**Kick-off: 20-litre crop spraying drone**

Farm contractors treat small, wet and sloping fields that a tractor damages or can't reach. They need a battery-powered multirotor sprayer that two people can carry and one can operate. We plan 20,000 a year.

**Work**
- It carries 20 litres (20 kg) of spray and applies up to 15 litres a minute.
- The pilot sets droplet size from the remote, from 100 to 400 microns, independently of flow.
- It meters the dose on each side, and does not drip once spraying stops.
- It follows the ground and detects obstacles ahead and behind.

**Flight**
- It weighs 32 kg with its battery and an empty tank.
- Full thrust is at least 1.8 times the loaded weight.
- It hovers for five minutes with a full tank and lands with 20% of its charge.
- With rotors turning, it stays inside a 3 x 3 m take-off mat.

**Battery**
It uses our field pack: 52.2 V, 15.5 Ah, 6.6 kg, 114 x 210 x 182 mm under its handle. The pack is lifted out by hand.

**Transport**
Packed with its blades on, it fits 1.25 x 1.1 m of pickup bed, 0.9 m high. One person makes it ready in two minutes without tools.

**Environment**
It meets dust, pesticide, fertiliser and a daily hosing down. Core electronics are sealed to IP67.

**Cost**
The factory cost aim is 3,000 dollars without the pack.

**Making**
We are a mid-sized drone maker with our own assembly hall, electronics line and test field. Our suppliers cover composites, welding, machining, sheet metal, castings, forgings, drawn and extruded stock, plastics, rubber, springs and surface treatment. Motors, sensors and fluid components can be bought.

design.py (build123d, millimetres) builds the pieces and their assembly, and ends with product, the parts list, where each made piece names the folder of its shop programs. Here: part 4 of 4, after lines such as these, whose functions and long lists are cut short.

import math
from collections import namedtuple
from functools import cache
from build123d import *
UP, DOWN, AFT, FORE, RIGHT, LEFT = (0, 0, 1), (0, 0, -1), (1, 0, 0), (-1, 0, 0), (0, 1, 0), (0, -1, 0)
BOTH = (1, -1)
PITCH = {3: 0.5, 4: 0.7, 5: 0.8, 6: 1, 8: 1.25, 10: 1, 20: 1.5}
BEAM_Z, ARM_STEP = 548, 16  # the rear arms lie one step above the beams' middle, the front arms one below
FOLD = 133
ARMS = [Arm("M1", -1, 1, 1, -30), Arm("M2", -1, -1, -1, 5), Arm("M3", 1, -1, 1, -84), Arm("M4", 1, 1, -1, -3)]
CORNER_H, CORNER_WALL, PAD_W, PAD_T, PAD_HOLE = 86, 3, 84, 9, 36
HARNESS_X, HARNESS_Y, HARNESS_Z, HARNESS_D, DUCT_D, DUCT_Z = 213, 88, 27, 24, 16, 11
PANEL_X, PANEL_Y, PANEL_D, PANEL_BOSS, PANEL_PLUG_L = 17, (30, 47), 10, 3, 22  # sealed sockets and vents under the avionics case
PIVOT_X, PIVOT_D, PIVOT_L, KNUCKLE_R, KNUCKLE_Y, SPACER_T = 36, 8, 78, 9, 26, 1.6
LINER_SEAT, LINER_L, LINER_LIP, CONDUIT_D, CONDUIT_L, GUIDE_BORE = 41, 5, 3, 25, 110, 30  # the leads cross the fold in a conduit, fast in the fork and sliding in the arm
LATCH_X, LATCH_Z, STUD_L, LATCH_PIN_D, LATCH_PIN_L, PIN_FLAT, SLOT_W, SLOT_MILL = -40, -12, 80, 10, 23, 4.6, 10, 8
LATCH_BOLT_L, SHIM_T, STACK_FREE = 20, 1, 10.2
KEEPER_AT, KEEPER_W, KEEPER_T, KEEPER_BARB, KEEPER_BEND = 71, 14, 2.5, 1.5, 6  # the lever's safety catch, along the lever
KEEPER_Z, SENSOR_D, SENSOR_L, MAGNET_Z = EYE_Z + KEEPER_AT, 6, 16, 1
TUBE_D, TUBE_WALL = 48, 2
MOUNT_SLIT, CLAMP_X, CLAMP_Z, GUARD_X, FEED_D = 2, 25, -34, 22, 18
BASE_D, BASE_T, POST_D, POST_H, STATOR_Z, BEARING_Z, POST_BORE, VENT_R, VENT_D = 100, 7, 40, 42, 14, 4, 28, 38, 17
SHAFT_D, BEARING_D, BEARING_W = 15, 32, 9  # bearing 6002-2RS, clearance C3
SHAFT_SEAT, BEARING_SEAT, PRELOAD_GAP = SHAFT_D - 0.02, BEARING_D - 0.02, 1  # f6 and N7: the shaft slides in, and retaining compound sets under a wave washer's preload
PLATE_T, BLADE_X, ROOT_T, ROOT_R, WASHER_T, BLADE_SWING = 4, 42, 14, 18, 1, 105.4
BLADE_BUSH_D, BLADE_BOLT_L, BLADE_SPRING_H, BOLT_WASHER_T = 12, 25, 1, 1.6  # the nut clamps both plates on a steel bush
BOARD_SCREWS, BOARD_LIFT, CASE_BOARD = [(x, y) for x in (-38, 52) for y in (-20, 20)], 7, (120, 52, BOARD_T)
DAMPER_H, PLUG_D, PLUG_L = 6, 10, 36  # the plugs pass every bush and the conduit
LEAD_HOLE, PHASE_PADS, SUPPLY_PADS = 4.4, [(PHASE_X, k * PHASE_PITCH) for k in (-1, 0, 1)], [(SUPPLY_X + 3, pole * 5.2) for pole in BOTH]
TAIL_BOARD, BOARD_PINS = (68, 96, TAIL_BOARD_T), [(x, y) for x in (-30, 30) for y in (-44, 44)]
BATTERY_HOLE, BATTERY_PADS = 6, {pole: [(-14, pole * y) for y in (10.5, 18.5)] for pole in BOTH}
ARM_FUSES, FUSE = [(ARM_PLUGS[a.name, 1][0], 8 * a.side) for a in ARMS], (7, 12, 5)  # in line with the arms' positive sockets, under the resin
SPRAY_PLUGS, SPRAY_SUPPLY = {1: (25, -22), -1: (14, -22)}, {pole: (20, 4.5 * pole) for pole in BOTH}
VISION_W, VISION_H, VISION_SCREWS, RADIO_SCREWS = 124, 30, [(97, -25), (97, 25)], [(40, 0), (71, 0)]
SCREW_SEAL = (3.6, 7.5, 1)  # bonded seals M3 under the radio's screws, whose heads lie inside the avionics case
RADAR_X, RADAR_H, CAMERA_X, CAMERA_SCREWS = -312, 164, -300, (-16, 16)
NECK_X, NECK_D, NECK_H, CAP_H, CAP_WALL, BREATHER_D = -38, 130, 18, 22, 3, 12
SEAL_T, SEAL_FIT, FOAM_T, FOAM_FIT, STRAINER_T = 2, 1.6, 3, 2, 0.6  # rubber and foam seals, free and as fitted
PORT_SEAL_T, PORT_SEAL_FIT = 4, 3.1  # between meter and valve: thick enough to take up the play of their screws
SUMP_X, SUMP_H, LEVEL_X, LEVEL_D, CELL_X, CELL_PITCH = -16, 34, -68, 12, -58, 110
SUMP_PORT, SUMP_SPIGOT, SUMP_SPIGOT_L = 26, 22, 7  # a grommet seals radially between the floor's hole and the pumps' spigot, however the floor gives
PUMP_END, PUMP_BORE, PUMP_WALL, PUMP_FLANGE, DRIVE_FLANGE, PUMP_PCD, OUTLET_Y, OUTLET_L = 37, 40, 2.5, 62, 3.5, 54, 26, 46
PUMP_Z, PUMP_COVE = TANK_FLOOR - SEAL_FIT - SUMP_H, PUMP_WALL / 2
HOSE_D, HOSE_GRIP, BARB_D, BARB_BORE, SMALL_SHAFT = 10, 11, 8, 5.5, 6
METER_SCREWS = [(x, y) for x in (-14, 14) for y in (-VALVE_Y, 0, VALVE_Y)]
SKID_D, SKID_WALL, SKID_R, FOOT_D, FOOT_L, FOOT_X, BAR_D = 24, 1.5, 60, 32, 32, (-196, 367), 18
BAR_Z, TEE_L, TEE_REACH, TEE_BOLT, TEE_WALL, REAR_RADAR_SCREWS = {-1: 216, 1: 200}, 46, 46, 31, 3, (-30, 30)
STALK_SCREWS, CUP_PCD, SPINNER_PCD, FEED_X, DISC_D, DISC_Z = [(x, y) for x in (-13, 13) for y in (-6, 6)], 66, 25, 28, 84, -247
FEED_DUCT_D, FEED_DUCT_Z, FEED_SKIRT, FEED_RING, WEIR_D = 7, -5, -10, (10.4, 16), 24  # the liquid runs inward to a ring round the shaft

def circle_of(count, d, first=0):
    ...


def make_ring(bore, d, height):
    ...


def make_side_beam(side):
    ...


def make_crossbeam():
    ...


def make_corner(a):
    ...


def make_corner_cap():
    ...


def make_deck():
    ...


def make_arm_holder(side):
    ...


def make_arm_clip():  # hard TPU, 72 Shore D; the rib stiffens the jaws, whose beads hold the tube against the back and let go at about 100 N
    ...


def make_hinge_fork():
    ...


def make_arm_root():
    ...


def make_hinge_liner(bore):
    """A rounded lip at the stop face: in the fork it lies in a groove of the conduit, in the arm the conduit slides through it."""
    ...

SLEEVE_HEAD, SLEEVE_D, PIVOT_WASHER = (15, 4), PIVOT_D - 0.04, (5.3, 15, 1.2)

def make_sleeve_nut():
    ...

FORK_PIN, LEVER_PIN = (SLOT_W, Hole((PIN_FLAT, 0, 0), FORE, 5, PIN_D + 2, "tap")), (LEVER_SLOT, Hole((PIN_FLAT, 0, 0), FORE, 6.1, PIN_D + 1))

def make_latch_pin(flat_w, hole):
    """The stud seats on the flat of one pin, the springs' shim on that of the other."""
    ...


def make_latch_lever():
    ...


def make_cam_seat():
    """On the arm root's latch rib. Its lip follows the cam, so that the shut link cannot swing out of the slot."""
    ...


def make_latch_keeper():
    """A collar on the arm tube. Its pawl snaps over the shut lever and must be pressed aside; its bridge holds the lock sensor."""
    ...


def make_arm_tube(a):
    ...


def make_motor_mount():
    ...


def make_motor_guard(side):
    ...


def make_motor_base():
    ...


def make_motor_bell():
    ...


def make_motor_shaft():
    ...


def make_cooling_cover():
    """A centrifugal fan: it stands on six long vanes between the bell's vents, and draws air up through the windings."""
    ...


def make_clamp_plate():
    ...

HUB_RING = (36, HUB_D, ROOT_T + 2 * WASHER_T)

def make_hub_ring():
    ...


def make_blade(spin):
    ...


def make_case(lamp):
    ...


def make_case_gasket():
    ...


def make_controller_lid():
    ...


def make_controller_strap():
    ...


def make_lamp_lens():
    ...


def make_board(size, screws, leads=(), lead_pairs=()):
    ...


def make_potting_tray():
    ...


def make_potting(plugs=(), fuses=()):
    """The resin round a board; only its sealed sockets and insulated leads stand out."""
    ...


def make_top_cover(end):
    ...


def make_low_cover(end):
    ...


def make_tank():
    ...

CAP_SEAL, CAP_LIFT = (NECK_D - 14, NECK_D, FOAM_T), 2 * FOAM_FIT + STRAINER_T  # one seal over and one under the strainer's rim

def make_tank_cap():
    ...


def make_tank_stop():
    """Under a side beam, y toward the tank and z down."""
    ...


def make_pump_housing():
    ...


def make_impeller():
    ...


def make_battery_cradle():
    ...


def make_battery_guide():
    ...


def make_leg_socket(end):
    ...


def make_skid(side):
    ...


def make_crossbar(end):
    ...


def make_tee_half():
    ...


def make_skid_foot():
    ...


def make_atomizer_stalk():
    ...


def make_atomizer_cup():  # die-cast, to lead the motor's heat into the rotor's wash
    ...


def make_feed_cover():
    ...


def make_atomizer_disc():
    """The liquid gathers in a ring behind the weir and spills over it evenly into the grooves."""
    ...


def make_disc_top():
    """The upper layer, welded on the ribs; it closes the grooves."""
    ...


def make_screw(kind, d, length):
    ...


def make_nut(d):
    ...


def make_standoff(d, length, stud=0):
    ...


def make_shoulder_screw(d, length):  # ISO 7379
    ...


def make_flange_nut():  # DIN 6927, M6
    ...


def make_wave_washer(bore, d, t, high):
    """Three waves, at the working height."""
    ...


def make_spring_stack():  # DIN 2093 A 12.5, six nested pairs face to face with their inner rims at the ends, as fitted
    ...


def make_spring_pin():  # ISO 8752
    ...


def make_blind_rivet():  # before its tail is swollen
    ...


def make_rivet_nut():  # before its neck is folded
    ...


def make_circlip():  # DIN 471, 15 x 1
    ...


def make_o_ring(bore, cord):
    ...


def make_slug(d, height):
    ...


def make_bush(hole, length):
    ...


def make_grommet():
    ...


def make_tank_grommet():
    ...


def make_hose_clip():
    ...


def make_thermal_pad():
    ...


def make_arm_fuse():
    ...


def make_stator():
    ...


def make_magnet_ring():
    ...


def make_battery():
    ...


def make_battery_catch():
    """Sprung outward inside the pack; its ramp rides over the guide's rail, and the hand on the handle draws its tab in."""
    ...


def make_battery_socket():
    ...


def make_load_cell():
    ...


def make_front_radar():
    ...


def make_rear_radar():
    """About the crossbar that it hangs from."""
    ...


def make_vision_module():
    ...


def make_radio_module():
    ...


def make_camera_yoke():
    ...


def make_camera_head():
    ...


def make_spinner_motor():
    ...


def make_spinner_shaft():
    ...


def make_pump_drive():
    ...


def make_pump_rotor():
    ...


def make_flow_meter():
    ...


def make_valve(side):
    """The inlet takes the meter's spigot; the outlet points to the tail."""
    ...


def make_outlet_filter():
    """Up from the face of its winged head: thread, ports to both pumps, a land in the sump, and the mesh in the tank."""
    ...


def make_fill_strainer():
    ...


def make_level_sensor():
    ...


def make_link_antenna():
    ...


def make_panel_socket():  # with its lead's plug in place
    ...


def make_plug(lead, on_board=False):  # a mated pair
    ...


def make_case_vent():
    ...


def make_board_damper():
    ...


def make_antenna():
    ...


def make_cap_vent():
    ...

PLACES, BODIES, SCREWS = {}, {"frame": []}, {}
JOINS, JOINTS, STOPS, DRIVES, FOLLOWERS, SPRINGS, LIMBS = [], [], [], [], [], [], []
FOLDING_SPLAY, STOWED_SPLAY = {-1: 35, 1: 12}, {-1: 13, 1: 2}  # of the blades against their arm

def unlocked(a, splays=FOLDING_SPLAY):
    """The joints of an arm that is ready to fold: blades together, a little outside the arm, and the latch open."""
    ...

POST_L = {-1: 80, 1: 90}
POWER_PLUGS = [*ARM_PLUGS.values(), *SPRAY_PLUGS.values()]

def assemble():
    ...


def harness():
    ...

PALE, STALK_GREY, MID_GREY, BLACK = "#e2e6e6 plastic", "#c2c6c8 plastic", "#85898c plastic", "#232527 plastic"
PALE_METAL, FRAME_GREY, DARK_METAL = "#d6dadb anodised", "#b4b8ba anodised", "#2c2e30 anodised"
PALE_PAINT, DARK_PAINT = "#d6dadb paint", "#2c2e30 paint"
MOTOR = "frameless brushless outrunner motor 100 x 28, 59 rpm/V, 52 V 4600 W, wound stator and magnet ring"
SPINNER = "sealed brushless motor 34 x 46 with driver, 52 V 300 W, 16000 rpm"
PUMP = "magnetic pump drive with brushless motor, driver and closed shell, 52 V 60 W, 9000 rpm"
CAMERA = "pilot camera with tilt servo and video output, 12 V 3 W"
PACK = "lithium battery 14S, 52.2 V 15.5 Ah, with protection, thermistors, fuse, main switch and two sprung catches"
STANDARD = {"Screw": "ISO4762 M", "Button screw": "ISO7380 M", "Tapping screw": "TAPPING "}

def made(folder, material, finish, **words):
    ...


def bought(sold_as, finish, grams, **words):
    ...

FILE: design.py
def thread(d, at, way, length, male=False):
    return {"male": male, "d": d, "pitch": PITCH[d], "from": list(at), "to": list(Vector(at) + Vector(way) * length)}


def copies(piece, shape):
    return [at * shape for at in PLACES[piece]]


def show():
    rotors, pawls = ([f"{a.name} {word}" for a in ARMS] for word in ("rotor", "latch pawl"))
    stowed = {joint: angle for a in ARMS for joint, angle in unlocked(a).items()}
    return [{"move": {**dict.fromkeys(rotors, 360), "camera tilt": 60}, "seconds": 1},
            {"move": {d["joint"]: 1800 for d in DRIVES if d["joint"] != "camera tilt"}, "seconds": 3, "steady": True},
            {"move": {**{rotor: 1800 + stowed[rotor] for rotor in rotors}, **dict.fromkeys(pawls, KEEPER_BEND), "camera tilt": 0}, "seconds": 0.6},
            {"move": {joint: angle for joint, angle in stowed.items() if "blade" in joint or "lever" in joint}, "seconds": 0.7},
            {"move": {**dict.fromkeys(pawls, 0), **{joint: angle for joint, angle in stowed.items() if "link" in joint}}, "seconds": 0.3},
            *({"move": {f"{a.name} fold": FOLD for a in ARMS if a.end == end}, "seconds": 1} for end in (-1, 1)),
            {"move": {rotor: 1800 + unlocked(a, STOWED_SPLAY)[rotor] for a, rotor in zip(ARMS, rotors)}, "seconds": 0.5}]


METER_THREADS = [thread(4, (x, y, 0), DOWN, 9) for x, y in METER_SCREWS if y == 0]

if __name__ == "__main__":
    order = assemble()
    assembly = Compound(children=[
        *copies("Crossbeam", make_crossbeam()),  # Crossbeam
        *copies("Right side beam", make_side_beam(1)),  # Right side beam
        *copies("Left side beam", make_side_beam(-1)),  # Left side beam
        *copies("Frame corner M1", make_corner(ARMS[0])),  # Frame corner M1
        *copies("Frame corner M2", make_corner(ARMS[1])),  # Frame corner M2
        *copies("Frame corner M3", make_corner(ARMS[2])),  # Frame corner M3
        *copies("Frame corner M4", make_corner(ARMS[3])),  # Frame corner M4
        *copies("Corner cap", make_corner_cap()),  # Corner cap
        *copies("Deck", make_deck()),  # Deck
        *copies("Right arm holder", make_arm_holder(1)),  # Right arm holder
        *copies("Left arm holder", make_arm_holder(-1)),  # Left arm holder
        *copies("Front arm clip", make_arm_clip()),  # Front arm clip
        *copies("Rear arm clip", make_arm_clip()),  # Rear arm clip
        *copies("Tank stop", make_tank_stop()),  # Tank stop
        *copies("Battery cradle", make_battery_cradle()),  # Battery cradle
        *copies("Battery guide", make_battery_guide()),  # Battery guide
        *copies("Front leg socket", make_leg_socket(-1)),  # Front leg socket
        *copies("Rear leg socket", make_leg_socket(1)),  # Rear leg socket
        *copies("Right skid", make_skid(1)),  # Right skid
        *copies("Left skid", make_skid(-1)),  # Left skid
        *copies("Front crossbar", make_crossbar(-1)),  # Front crossbar
        *copies("Rear crossbar", make_crossbar(1)),  # Rear crossbar
        *copies("Tee half", make_tee_half()),  # Tee half
        *copies("Skid foot", make_skid_foot()),  # Skid foot
        *copies("Hinge fork", make_hinge_fork()),  # Hinge fork
        *copies("Arm root", make_arm_root()),  # Arm root
        *copies("Sleeve nut", make_sleeve_nut()),  # Sleeve nut
        *copies("Fork pin", make_latch_pin(*FORK_PIN)),  # Fork pin
        *copies("Lever pin", make_latch_pin(*LEVER_PIN)),  # Lever pin
        *copies("Latch lever", make_latch_lever()),  # Latch lever
        *copies("Cam seat", make_cam_seat()),  # Cam seat
        *copies("Latch keeper", make_latch_keeper()),  # Latch keeper
        *copies("Conduit collar", make_hinge_liner(CONDUIT_D)),  # Conduit collar
        *copies("Conduit guide", make_hinge_liner(GUIDE_BORE)),  # Conduit guide
        *copies("Arm tube M1", make_arm_tube(ARMS[0])),  # Arm tube M1
        *copies("Arm tube M2", make_arm_tube(ARMS[1])),  # Arm tube M2
        *copies("Arm tube M3", make_arm_tube(ARMS[2])),  # Arm tube M3
        *copies("Arm tube M4", make_arm_tube(ARMS[3])),  # Arm tube M4
        *copies("Motor mount", make_motor_mount()),  # Motor mount
        *copies("Right motor guard", make_motor_guard(1)),  # Right motor guard
        *copies("Left motor guard", make_motor_guard(-1)),  # Left motor guard
        *copies("Motor base", make_motor_base()),  # Motor base
        *copies("Motor bell", make_motor_bell()),  # Motor bell
        *copies("Motor shaft", make_motor_shaft()),  # Motor shaft
        *copies("Cooling cover", make_cooling_cover()),  # Cooling cover
        *copies("Clamp plate", make_clamp_plate()),  # Clamp plate
        *copies("Hub ring", make_hub_ring()),  # Hub ring
        *copies("Counterclockwise blade", make_blade(1)),  # Counterclockwise blade
        *copies("Clockwise blade", make_blade(-1)),  # Clockwise blade
        *copies("Controller case", make_case(True)),  # Controller case
        *copies("Avionics case", make_case(False)),  # Avionics case
        *copies("Case gasket", make_case_gasket()),  # Case gasket
        *copies("Controller lid", make_controller_lid()),  # Controller lid
        *copies("Controller strap", make_controller_strap()),  # Controller strap
        *copies("Front lamp lens", make_lamp_lens()),  # Front lamp lens
        *copies("Rear lamp lens", make_lamp_lens()),  # Rear lamp lens
        *copies("Controller board", make_board(CASE_BOARD, BOARD_SCREWS, SUPPLY_PADS + PHASE_PADS)),  # Controller board
        *copies("Flight board", make_board(CASE_BOARD, BOARD_SCREWS)),  # Flight board
        *copies("Power board", make_board(TAIL_BOARD, BOARD_PINS, POWER_PLUGS, BATTERY_PADS.values())),  # Power board
        *copies("Spray board", make_board(TAIL_BOARD, BOARD_PINS, SPRAY_SUPPLY.values())),  # Spray board
        *copies("Potting tray", make_potting_tray()),  # Potting tray
        *copies("Nose cover", make_top_cover(-1)),  # Nose cover
        *copies("Nose tray", make_low_cover(-1)),  # Nose tray
        *copies("Tail cover", make_top_cover(1)),  # Tail cover
        *copies("Tail tray", make_low_cover(1)),  # Tail tray
        *copies("Tank", make_tank()),  # Tank
        *copies("Tank cap", make_tank_cap()),  # Tank cap
        *copies("Cap seal", make_ring(*CAP_SEAL)),  # Cap seal
        *copies("Pump housing", make_pump_housing()),  # Pump housing
        *copies("Impeller", make_impeller()),  # Impeller
        *copies("Atomizer stalk", make_atomizer_stalk()),  # Atomizer stalk
        *copies("Atomizer cup", make_atomizer_cup()),  # Atomizer cup
        *copies("Feed cover", make_feed_cover()),  # Feed cover
        *copies("Atomizer disc", make_atomizer_disc()),  # Atomizer disc
        *copies("Disc top", make_disc_top()),  # Disc top
        *copies("Stator", make_stator()),  # Stator
        *copies("Magnet ring", make_magnet_ring()),  # Magnet ring
        *copies("Bearing outer ring", make_ring(20.6, BEARING_D, BEARING_W)),  # Bearing outer ring
        *copies("Bearing inner ring", make_ring(SHAFT_D, 20.4, BEARING_W)),  # Bearing inner ring
        *copies("Circlip", make_circlip()),  # Circlip
        *copies("Bearing spring", make_wave_washer(15.3, 18.6, 0.25, PRELOAD_GAP)),  # Bearing spring
        *copies("Blade bolt", make_shoulder_screw(8, BLADE_BOLT_L)),  # Blade bolt
        *copies("Blade bush", make_ring(8.02, BLADE_BUSH_D, HUB_RING[2])),  # Blade bush
        *copies("Blade spring", make_wave_washer(12.4, 18, 0.4, BLADE_SPRING_H)),  # Blade spring
        *copies("Bolt washer", make_ring(8.4, 16, BOLT_WASHER_T)),  # Bolt washer
        *copies("Blade washer", make_ring(BLADE_BUSH_D + 0.3, 30, WASHER_T)),  # Blade washer
        *copies("Hinge spacer", make_ring(8.4, 16, SPACER_T)),  # Hinge spacer
        *copies("Pivot washer", make_ring(*PIVOT_WASHER)),  # Pivot washer
        *copies("Disc washer", make_ring(3.2, 9, 0.8)),  # Disc washer
        *copies("Latch stud", make_standoff(5, STUD_L, 8)),  # Latch stud
        *copies("Latch bolt", make_shoulder_screw(6, LATCH_BOLT_L)),  # Latch bolt
        *copies("Latch springs", make_spring_stack()),  # Latch springs
        *copies("Latch shim", make_ring(6.05, 12, SHIM_T)),  # Latch shim
        *copies("Lap pin", make_spring_pin()),  # Lap pin
        *copies("Blind rivet", make_blind_rivet()),  # Blind rivet
        *copies("Rivet nut", make_rivet_nut()),  # Rivet nut
        *copies("Nose post", make_standoff(4, POST_L[-1])),  # Nose post
        *copies("Tail post", make_standoff(4, POST_L[1])),  # Tail post
        *copies("Board damper", make_board_damper()),  # Board damper
        *copies("Lock magnet", make_slug(5, 3)),  # Lock magnet
        *copies("Lock sensor", make_slug(SENSOR_D - 0.1, SENSOR_L)),  # Lock sensor
        *copies("Harness bush", make_bush(HARNESS_D, 5)),  # Harness bush
        *copies("Small bush", make_bush(VENT_D, BASE_T)),  # Small bush
        *copies("Duct bush", make_ring(DUCT_D - 2.5, DUCT_D + 0.4, CORNER_WALL)),  # Duct bush
        *copies("Feed bush", make_ring(FEED_D - 2.5, FEED_D + 0.4, 20)),  # Feed bush
        *copies("Cushion", make_ring(TUBE_D - 0.2, TUBE_D + 2, 15)),  # Cushion
        *copies("Hose end", make_ring(BARB_D - 0.2, HOSE_D, HOSE_GRIP)),  # Hose end
        *copies("Hose clip", make_hose_clip()),  # Hose clip
        *copies("Grommet", make_grommet()),  # Grommet
        *copies("Thermal pad", make_thermal_pad()),  # Thermal pad
        *copies("Power potting", make_potting(POWER_PLUGS, ARM_FUSES)),  # Power potting
        *copies("Spray potting", make_potting()),  # Spray potting
        *copies("Power socket", make_plug(5, True)),  # Power socket
        *copies("Arm fuse", make_arm_fuse()),  # Arm fuse
        *copies("Power plug", make_plug(5)),  # Power plug
        *copies("Signal plug", make_plug(3)),  # Signal plug

        *copies("Panel socket", make_panel_socket()),  # Panel socket
        *copies("Case vent", make_case_vent()),  # Case vent
        *copies("Duct plug", make_slug(FEED_DUCT_D + 0.02, 4)),  # Duct plug
        *copies("Battery", make_battery()),  # Battery
        *copies("Battery catch", make_battery_catch()),  # Battery catch
        *copies("Battery socket", make_battery_socket()),  # Battery socket
        *copies("Load cell", make_load_cell()),  # Load cell
        *copies("Front radar", make_front_radar()),  # Front radar
        *copies("Rear radar", make_rear_radar()),  # Rear radar
        *copies("RTK antenna", make_antenna()),  # RTK antenna
        *copies("Link antenna", make_link_antenna()),  # Link antenna
        *copies("Vision module", make_vision_module()),  # Vision module
        *copies("Radio module", make_radio_module()),  # Radio module
        *copies("Camera yoke", make_camera_yoke()),  # Camera yoke
        *copies("Camera head", make_camera_head()),  # Camera head
        *copies("Atomizer motor", make_spinner_motor()),  # Atomizer motor
        *copies("Atomizer shaft", make_spinner_shaft()),  # Atomizer shaft
        *copies("Pump drive", make_pump_drive()),  # Pump drive
        *copies("Pump rotor", make_pump_rotor()),  # Pump rotor
        *copies("Pump O-ring", make_o_ring(42, 2)),  # Pump O-ring
        *copies("Flow meter", make_flow_meter()),  # Flow meter
        *copies("Right valve", make_valve(1)),  # Right valve
        *copies("Left valve", make_valve(-1)),  # Left valve
        *copies("Outlet filter", make_outlet_filter()),  # Outlet filter
        *copies("Fill strainer", make_fill_strainer()),  # Fill strainer
        *copies("Level sensor", make_level_sensor()),  # Level sensor
        *copies("Cap vent", make_cap_vent()),  # Cap vent
        *copies("Sump seal", make_ring(20.2, 28, SEAL_T)),  # Sump seal
        *copies("Tank grommet", make_tank_grommet()),  # Tank grommet
        *copies("Screw seal", make_ring(*SCREW_SEAL)),  # Screw seal
        *copies("Port seal", make_ring(8.2, 15, PORT_SEAL_T)),  # Port seal
        *copies("Nut M4", make_nut(4)),  # Nut M4
        *copies("Nut M6", make_flange_nut()),  # Nut M6
        *copies("Nut M8", make_nut(8)),  # Nut M8
        *copies("Button screw M3x12", make_screw("Button screw", 3, 12)),  # Button screw M3x12
        *copies("Button screw M4x8", make_screw("Button screw", 4, 8)),  # Button screw M4x8
        *copies("Button screw M4x10", make_screw("Button screw", 4, 10)),  # Button screw M4x10
        *copies("Button screw M5x8", make_screw("Button screw", 5, 8)),  # Button screw M5x8
        *copies("Button screw M5x35", make_screw("Button screw", 5, 35)),  # Button screw M5x35
        *copies("Screw M3x5", make_screw("Screw", 3, 5)),  # Screw M3x5
        *copies("Screw M3x6", make_screw("Screw", 3, 6)),  # Screw M3x6
        *copies("Screw M3x8", make_screw("Screw", 3, 8)),  # Screw M3x8
        *copies("Screw M3x10", make_screw("Screw", 3, 10)),  # Screw M3x10
        *copies("Screw M3x12", make_screw("Screw", 3, 12)),  # Screw M3x12
        *copies("Screw M4x8", make_screw("Screw", 4, 8)),  # Screw M4x8
        *copies("Screw M4x10", make_screw("Screw", 4, 10)),  # Screw M4x10
        *copies("Screw M4x14", make_screw("Screw", 4, 14)),  # Screw M4x14
        *copies("Screw M4x16", make_screw("Screw", 4, 16)),  # Screw M4x16
        *copies("Screw M4x25", make_screw("Screw", 4, 25)),  # Screw M4x25
        *copies("Screw M4x30", make_screw("Screw", 4, 30)),  # Screw M4x30
        *copies("Screw M4x35", make_screw("Screw", 4, 35)),  # Screw M4x35
        *copies("Screw M4x40", make_screw("Screw", 4, 40)),  # Screw M4x40
        *copies("Screw M5x10", make_screw("Screw", 5, 10)),  # Screw M5x10
        *copies("Screw M5x12", make_screw("Screw", 5, 12)),  # Screw M5x12
        *copies("Screw M5x16", make_screw("Screw", 5, 16)),  # Screw M5x16
        *copies("Screw M5x20", make_screw("Screw", 5, 20)),  # Screw M5x20
        *copies("Screw M6x10", make_screw("Screw", 6, 10)),  # Screw M6x10
        *copies("Screw M6x20", make_screw("Screw", 6, 20)),  # Screw M6x20
        *copies("Tapping screw 2.9x9.5", make_screw("Tapping screw", 2.9, 9.5)),  # Tapping screw 2.9x9.5
        *copies("Tapping screw 3.5x13", make_screw("Tapping screw", 3.5, 13)),  # Tapping screw 3.5x13
    ])

    product = {
        "name": "Crop spraying drone",
        "yearly": 20000,
        "pieces": {
            "Crossbeam": made("crossbeam", "aluminium 6061-T6", FRAME_GREY),
            "Right side beam": made("right_side_beam", "aluminium 6061-T6", FRAME_GREY),
            "Left side beam": made("left_side_beam", "aluminium 6061-T6", FRAME_GREY),
            "Frame corner M1": made("frame_corner_m1", "aluminium 6061-T6", FRAME_GREY),
            "Frame corner M2": made("frame_corner_m2", "aluminium 6061-T6", FRAME_GREY),
            "Frame corner M3": made("frame_corner_m3", "aluminium 6061-T6", FRAME_GREY),
            "Frame corner M4": made("frame_corner_m4", "aluminium 6061-T6", FRAME_GREY),
            "Corner cap": made("corner_cap", "aluminium 5052-H32", PALE_METAL),
            "Deck": made("deck", "aluminium A380", PALE_PAINT),
            "Right arm holder": made("right_arm_holder", "aluminium 5052-H32", DARK_METAL),
            "Left arm holder": made("left_arm_holder", "aluminium 5052-H32", DARK_METAL),
            "Front arm clip": made("arm_clip", "TPU", "#f0601a plastic"),
            "Rear arm clip": made("arm_clip", "TPU", BLACK),
            "Tank stop": made("tank_stop", "PA6-GF30", BLACK),
            "Battery cradle": made("battery_cradle", "aluminium 5052-H32", DARK_METAL),
            "Battery guide": made("battery_guide", "PA6-GF30", BLACK),
            "Front leg socket": made("front_leg_socket", "aluminium A380", DARK_PAINT),
            "Rear leg socket": made("rear_leg_socket", "aluminium A380", DARK_PAINT),
            "Right skid": made("right_skid", "aluminium 6061-T6", PALE_METAL),
            "Left skid": made("left_skid", "aluminium 6061-T6", PALE_METAL),
            "Front crossbar": made("front_crossbar", "aluminium 6061-T6", PALE_METAL),
            "Rear crossbar": made("rear_crossbar", "aluminium 6061-T6", PALE_METAL),
            "Tee half": made("tee_half", "PA6-GF30", PALE),
            "Skid foot": made("skid_foot", "TPU", MID_GREY),
            "Hinge fork": made("hinge_fork", "aluminium 6061-T6", FRAME_GREY),
            "Arm root": made("arm_root", "aluminium 6061-T6", PALE_METAL),
            "Sleeve nut": made("sleeve_nut", "stainless steel 420", "stainless steel"),
            "Fork pin": made("fork_pin", "stainless steel 304", "stainless steel"),
            "Lever pin": made("lever_pin", "stainless steel 304", "stainless steel"),
            "Latch lever": made("latch_lever", "aluminium A380", DARK_PAINT),
            "Cam seat": made("cam_seat", "acetal (POM)", BLACK),
            "Latch keeper": made("latch_keeper", "PA6", PALE),
            "Conduit collar": made("conduit_collar", "PA6", BLACK),
            "Conduit guide": made("conduit_guide", "PA6", BLACK),
            "Arm tube M1": made("arm_tube_m1", "aluminium 6061-T6", "#e2e6e6 paint"),
            "Arm tube M2": made("arm_tube_m2", "aluminium 6061-T6", "#e2e6e6 paint"),
            "Arm tube M3": made("arm_tube_m3", "aluminium 6061-T6", "#e2e6e6 paint"),
            "Arm tube M4": made("arm_tube_m4", "aluminium 6061-T6", "#e2e6e6 paint"),
            "Motor mount": made("motor_mount", "aluminium 6061-T6", DARK_METAL),
            "Right motor guard": made("right_motor_guard", "PA6-GF30", MID_GREY),
            "Left motor guard": made("left_motor_guard", "PA6-GF30", MID_GREY),
            "Motor base": made("motor_base", "aluminium 6061-T6", DARK_METAL),
            "Motor bell": made("motor_bell", "aluminium 6061-T6", DARK_METAL),
            "Motor shaft": made("motor_shaft", "stainless steel 420", "stainless steel"),
            "Cooling cover": made("cooling_cover", "PA6-GF30", PALE),
            "Clamp plate": made("clamp_plate", "aluminium 6061-T6", PALE_METAL),
            "Hub ring": made("hub_ring", "aluminium 6061-T6", PALE_METAL),
            "Counterclockwise blade": made("counterclockwise_blade", "PA6-GF30", PALE),
            "Clockwise blade": made("clockwise_blade", "PA6-GF30", PALE),
            "Controller case": made("controller_case", "aluminium A380", PALE_PAINT),
            "Avionics case": made("avionics_case", "aluminium A380", PALE_PAINT),
            "Case gasket": made("case_gasket", "rubber EPDM", "black rubber"),
            "Controller lid": made("controller_lid", "aluminium 5052-H32", PALE_METAL),
            "Controller strap": made("controller_strap", "PA6-GF30", PALE),
            "Front lamp lens": made("lamp_lens", "PC", "#d8281e plastic"),
            "Rear lamp lens": made("lamp_lens", "PC", "#d5e8d8 plastic"),
            "Controller board": made("controller_board", "FR4", "green plastic"),
            "Flight board": made("flight_board", "FR4", "green plastic"),
            "Power board": made("power_board", "FR4", "green plastic"),
            "Spray board": made("spray_board", "FR4", "green plastic"),
            "Potting tray": made("potting_tray", "PA6-GF30 V0", BLACK),
            "Nose cover": made("nose_cover", "ASA", PALE),
            "Nose tray": made("nose_tray", "ASA", PALE),
            "Tail cover": made("tail_cover", "ASA", PALE),
            "Tail tray": made("tail_tray", "ASA", PALE),
            "Tank": made("tank", "HDPE", "#f0efe6 plastic"),
            "Tank cap": made("tank_cap", "PP", "#3c4040 plastic"),
            "Cap seal": made("cap_seal", "foam", "black rubber"),  # closed-cell EPDM
            "Pump housing": made("pump_housing", "PP-GF30", BLACK),
            "Impeller": made("impeller", "PP-GF30", BLACK),
            "Atomizer stalk": made("atomizer_stalk", "PA6-GF30", STALK_GREY),
            "Atomizer cup": made("atomizer_cup", "aluminium A380", "#c2c6c8 paint"),
            "Feed cover": made("feed_cover", "PA6-GF30", "#50565a plastic"),
            "Atomizer disc": made("atomizer_disc", "PA6-GF30", "#50565a plastic"),
            "Disc top": made("disc_top", "PA6-GF30", "#50565a plastic"),
            "Stator": bought(MOTOR, "copper", 760),
            "Magnet ring": bought(MOTOR, "#55595c paint", 390),
            "Bearing outer ring": {"bought": "BEARING 6002"},
            "Bearing inner ring": {"bought": "BEARING 6002"},
            "Circlip": bought("shaft circlip DIN 471 15 x 1, groove 14.3 x 1.1", "blackened steel", 0.7, material="spring steel", flexible=True),
            "Bearing spring": bought("wave spring washer for bearing 626, 18.6 x 15.3 x 0.25, 25 N", "bright steel", 0.2, material="spring steel", flexible=True),  # 1.9 high when free
            "Blade bolt": bought("shoulder screw 8 x 25, M6, ISO 7379, 12.9, zinc flake", "zinc steel", 17, material="alloy steel 12.9", threads=[thread(6, (0, 0, -BLADE_BOLT_L - 2.6), DOWN, 8.4, True)]),
            "Blade bush": bought("hardened bush DIN 179, 8 x 12 x 16, stainless", "stainless steel", 8, material="stainless steel 420"),
            "Blade spring": bought("wave spring washer 12.4 x 18 x 0.4, 1.4 high when free, 120 N, stainless", "stainless steel", 0.4, material="stainless spring steel 301", flexible=True),
            "Bolt washer": {"bought": "ISO7089 M8", "finish": "stainless steel"},
            "Blade washer": bought("ptfe washer 12.3 x 30 x 1", "white plastic", 1.3, material="PTFE"),
            "Hinge spacer": bought("ptfe washer M8, 8.4 x 16 x 1.6", "white plastic", 0.5, material="PTFE"),
            "Pivot washer": bought("large washer ISO 7093 M5, 5.3 x 15 x 1.2, stainless", "stainless steel", 1.4, material="stainless steel 304"),
            "Disc washer": bought("large washer ISO 7093 M3, 3.2 x 9 x 0.8, stainless", "stainless steel", 0.4, material="stainless steel 304"),
            "Latch stud": bought("hexagon stud M5 x 80, male-female, 8 across flats, stainless", "stainless steel", 34, material="stainless steel 304", threads=[thread(5, (0, 0, 0), DOWN, 8, True), thread(5, (0, 0, STUD_L), DOWN, 12)]),
            "Latch bolt": bought("shoulder screw 6 x 20, M5, ISO 7379, 12.9, zinc flake", "zinc steel", 8.2, material="alloy steel 12.9", threads=[thread(5, (0, 0, -LATCH_BOLT_L - 2.4), DOWN, 7.1, True)]),
            "Latch springs": bought(f"stack of 12 disc springs DIN 2093 A, 12.5 x 6.2 x 0.7, in nested pairs, {STACK_FREE} long when free, stainless", "stainless steel", 6, material="stainless spring steel 301"),
            "Latch shim": bought("shim ring 6 x 12 x 1, DIN 988, stainless", "stainless steel", 0.7, material="stainless spring steel 301"),
            "Lap pin": bought("slotted spring pin ISO 8752 8 x 10, heavy duty, stainless", "stainless steel", 2.3, material="stainless spring steel 301"),
            "Blind rivet": bought("blind rivet 4.8 x 10, dome, stainless, grip 4 to 6", "stainless steel", 2, material="stainless steel 304"),
            "Rivet nut": bought("closed-end blind rivet nut M5 with a seal under its large flat head, sheet 0.5-3, stainless", "stainless steel", 3, material="stainless steel 316", threads=[thread(5, (0, 0, -5), DOWN, 10)]),
            "Nose post": bought("hexagon standoff M4 x 80, female-female, aluminium", "aluminium", 8, material="aluminium 6061-T6", threads=[thread(4, (0, 0, 0), UP, 12), thread(4, (0, 0, POST_L[-1]), DOWN, 12)]),
            "Tail post": bought("hexagon standoff M4 x 90, female-female, aluminium", "aluminium", 9, material="aluminium 6061-T6", threads=[thread(4, (0, 0, 0), UP, 12), thread(4, (0, 0, POST_L[1]), DOWN, 12)]),
            "Board damper": bought("silicone vibration mount M3, 6.5 x 6, stud and tapped hole", "#8fb0c8 plastic", 0.8, threads=[thread(3, (0, 0, 0), DOWN, 4.5, True), thread(3, (0, 0, DAMPER_H), DOWN, 4)]),
            "Lock magnet": {"bought": "MAGNET 5x3"},
            "Lock sensor": bought("Hall switch, potted barrel 6 x 16, 3.3 V", BLACK, 2),
            "Harness bush": bought("cable bush for a 24 hole, 21 bore", "black rubber", 1.1, material="rubber EPDM"),
            "Small bush": bought("cable bush for a 17 hole, 14 bore", "black rubber", 0.8, material="rubber EPDM"),
            "Duct bush": bought("plain cable bush for a 16 hole, 13.5 bore", "black rubber", 0.3, material="rubber EPDM"),
            "Feed bush": bought("plain cable bush for an 18 hole, 15.5 bore, 20 long", "black rubber", 1.6, material="rubber EPDM"),
            "Cushion": bought("rubber sleeve for a 48 tube, 1 thick, 15 long", "black rubber", 2.8, material="rubber EPDM"),
            "Hose end": bought("spray hose 8 x 10", "black rubber", 0.4, material="rubber EPDM"),
            "Hose clip": bought("spring band hose clip 10 x 5", "stainless steel", 1, material="stainless steel 304"),
            "Grommet": bought("seven-way membrane grommet for a 22 hole, leads 1.5 to 5, IP67", "black rubber", 2.6, material="rubber EPDM"),
            "Thermal pad": bought("self-adhesive thermal pad 34 x 12 x 1, 6 W/m K", "#8fb0c8 plastic", 1.3, material="silicone"),
            "Power potting": bought("two-part soft polyurethane potting resin, V0, 59 ml", "black rubber", 68, material="polyurethane rubber"),
            "Spray potting": bought("two-part soft polyurethane potting resin, V0, 64 ml", "black rubber", 74, material="polyurethane rubber"),
            "Power socket": bought("sealed single-pole board socket with latching plug, keyed, 6 mm2, 100 A, 150 A peak, IP67", BLACK, 9),
            "Arm fuse": bought("surface-mount ceramic fuse 100 A, 75 V DC", "white plastic", 1.5),
            "Power plug": bought("sealed single-pole in-line connector, latching and keyed, 6 mm2, 100 A, 150 A peak, IP67", BLACK, 9),
            "Signal plug": bought("sealed in-line connector M8, keyed, four poles, IP67", BLACK, 5),
            "Panel socket": bought("sealed panel socket M8 with M10 x 1 thread and O-ring, with its plug, keyed, four poles, 4 A, IP67", BLACK, 6, threads=[thread(PANEL_D, (0, 0, 0), DOWN, 6, True)]),
            "Case vent": bought("membrane pressure vent M10 x 1 with O-ring, IP67", BLACK, 1, threads=[thread(PANEL_D, (0, 0, 0), DOWN, 6, True)]),
            "Duct plug": bought(f"press-in sealing plug for a {FEED_DUCT_D} hole", BLACK, 0.15, material="LDPE"),
            "Battery": bought(PACK, "#4a4e50 plastic", 6570),
            "Battery catch": bought(PACK, BLACK, 15),
            "Battery socket": bought("blade battery socket 60 V 400 A, sprung floating contacts, with signal contacts", BLACK, 160),
            "Load cell": bought("beam load cell 50 kg with overload stop, 3 to 10 V", "aluminium", 52),
            "Front radar": bought("phased-array radar, front, 12 V 12 W, IP67", "#d0d4dc plastic", 520),
            "Rear radar": bought("phased-array radar, rear and ground, 12 V 8 W, IP67", STALK_GREY, 380, threads=[thread(4, (0, y, -BAR_D / 2), DOWN, 15) for y in REAR_RADAR_SCREWS]),
            "RTK antenna": bought("helical RTK antenna with M8 stud", PALE, 35, threads=[thread(8, (0, 0, 0), DOWN, 10, True)]),
            "Link antenna": bought("2.4 and 5.8 GHz rod antenna with M8 stud", PALE, 14, threads=[thread(8, (0, 0, 0), DOWN, 8, True)]),
            "Vision module": bought("stereo camera module with two lamps, 12 V 10 W, IP67", BLACK, 130, threads=[thread(3, (x, y, 0), DOWN, 7) for x, y in VISION_SCREWS]),
            "Radio module": bought("control and video radio link with two video inputs and RTK receiver, 12 V 5 W, IP67", "aluminium", 55, threads=[thread(3, (x, y, 0), DOWN, 8) for x, y in RADIO_SCREWS]),
            "Camera yoke": bought(CAMERA, MID_GREY, 35, threads=[thread(3, (0, y, 0), DOWN, 7) for y in CAMERA_SCREWS]),
            "Camera head": bought(CAMERA, BLACK, 35),
            "Atomizer motor": bought(SPINNER, "aluminium", 130, threads=[thread(3, (x, y, 0), UP, 7) for x, y in circle_of(4, SPINNER_PCD, 45)]),
            "Atomizer shaft": bought(SPINNER, "stainless steel", 6, threads=[thread(3, (0, 0, 0.2), UP, 9.8)]),
            "Pump drive": bought(PUMP, BLACK, 210),
            "Pump rotor": bought(PUMP, BLACK, 28, threads=[thread(3, (0, 0, -8.8), UP, 7)]),
            "Pump O-ring": {"bought": "ORING 42x2"},
            "Flow meter": bought("two-channel electromagnetic flow meter, 12 V, 2 x 12 L/min", BLACK, 150, threads=METER_THREADS),
            "Right valve": bought("solenoid angle valve 2/2, right-hand, shut at rest, 12 V 5 W, 8 mm", BLACK, 110, threads=METER_THREADS),
            "Left valve": bought("solenoid angle valve 2/2, left-hand, shut at rest, 12 V 5 W, 8 mm", BLACK, 110, threads=METER_THREADS),
            "Outlet filter": bought("strainer plug M20 x 1.5 with winged head", BLACK, 16, material="PP-GF30", threads=[thread(20, (0, 0, 0), UP, 12, True)]),
            "Fill strainer": bought("mesh strainer basket for a 125 mm filler", "stainless steel", 45),
            "Level sensor": bought("optical level switch with push-in compression seal for a 12 hole, 3.3 V", BLACK, 8),
            "Cap vent": bought("snap-in breather valve for a 12 hole, 20 L/min", "black rubber", 1, material="rubber EPDM"),
            "Sump seal": bought("flat sealing ring 20 x 28 x 2", "black rubber", 0.7, material="rubber EPDM"),
            "Tank grommet": bought(f"top-hat tank grommet for a {SUMP_PORT} hole and a {SUMP_SPIGOT} pipe, wall 2 to 3", "black rubber", 1.9, material="rubber EPDM"),
            "Screw seal": bought("bonded seal M3, 3.6 x 7.5 x 1, stainless with an EPDM lip", "stainless steel", 0.2, material="stainless steel 316"),
            "Port seal": bought(f"flat sealing ring 8 x 15 x {PORT_SEAL_T}", "black rubber", 0.6, material="rubber EPDM"),
            "Nut M4": {"bought": "ISO10511 M4"},
            "Nut M6": bought("all-metal flange lock nut M6, DIN 6927, class 10", "zinc steel", 3.6, material="bolt steel 23MnB4", threads=[thread(6, (0, 0, 0), UP, 7.3)]),
            "Nut M8": {"bought": "ISO4035 M8"},
            **{piece: {"bought": f"{STANDARD[kind]}{d}x{length}", "finish": "stainless steel"} for piece, (kind, d, length) in SCREWS.items()},
        },
        "bodies": BODIES,
        # Machine screws without a lock nut have a locking patch. The tank lies on its load cells, between its stops.
        "joins": JOINS,
        "joints": sorted(JOINTS, key=lambda joint: joint["on"] != "frame"),
        "stops": STOPS,
        "followers": FOLLOWERS,
        "springs": SPRINGS,
        "limbs": LIMBS,
        "drives": DRIVES,
        "balances": True,
        "tools": [{"on": "Tank-1", "at": [CELL_X, 0, BEAM_Z], "payload_kg": 20}],
        "carries": [{"on": ["Tank-1"], "newtons": 200}],
        # Rails: 52.2 V from the battery (about 120 A in hover, 370 A peak) through its fuse and main switch, the socket and two 16 mm2 leads a pole to the power board;
        #   12 V from fused converters: 1 A for flight controller and radio (0.6 A) and 3 A for the nose's sensors (2.1 A) on the power board, 3 A on the spray board (1.6 A),
        #   1 A on each controller board; 3.3 V from a regulator on each board that has a controller.
        # Rotor motors (88 A from the bus, 112 A in the phases at the peak): a 100 A fuse for each arm on the power board, and a controller board under each arm, with a shunt in each phase, a 150 A trip and a thermistor.
        #   Two 6 mm2 leads and a lead with the rotors' own CAN bus and a spare pulse signal reach it through the hinge's conduit, each with a sealed plug at both ends.
        #   The three 6 mm2 phase leads and the sensor under the latch lever plug in too. The motors run without sensors and brakes.
        # Pumps and atomizers have their drivers built in: 52.2 V behind a 20 A fuse and a speed signal from the spray board, the atomizers' through the rear arms.
        # Valves: 12 V, switched on the spray board, which also reads flow meter, level switch and load cells and feeds the rear radar, each by a sealed plug of its own.
        # The flight board takes its own 12 V through the left side beam, and the sensors' 12 V, which backs it up, with the second CAN bus through the right one.
        #   Front radar, vision module, camera with its servo and radio plug into sockets under the nose deck, whose tails end on fused headers of the board. Camera and vision module each have a video lead to the radio,
        #   and so have the coaxial leads of the two link antennas under the nose and, through the beams, of the two RTK antennas.
        # Stop: the remote's stop command shuts the bridges, no rotor starts while a latch lever is open, and the battery's main switch cuts every rail.
        "cables": harness(),
        "order": order,
        "show": show(),
        "spec": {
            "grams": 32000, "volts": 52.2,
            "loads": [{"on": "Motor base-1", "newtons": 290, "way": list(UP)}, {"in": "Pump housing-1", "bar": 1.5}],  # a rotor's full thrust; a pump against shut valves
            "flows": [{"of": "water", "bar": 0.05, "in": [NECK_X, 0, BEAM_Z], "out": [SUMP_X + PUMP_BORE / 2 + PUMP_WALL, s * OUTLET_Y, PUMP_Z], "bore": 4} for s in BOTH]},
    }
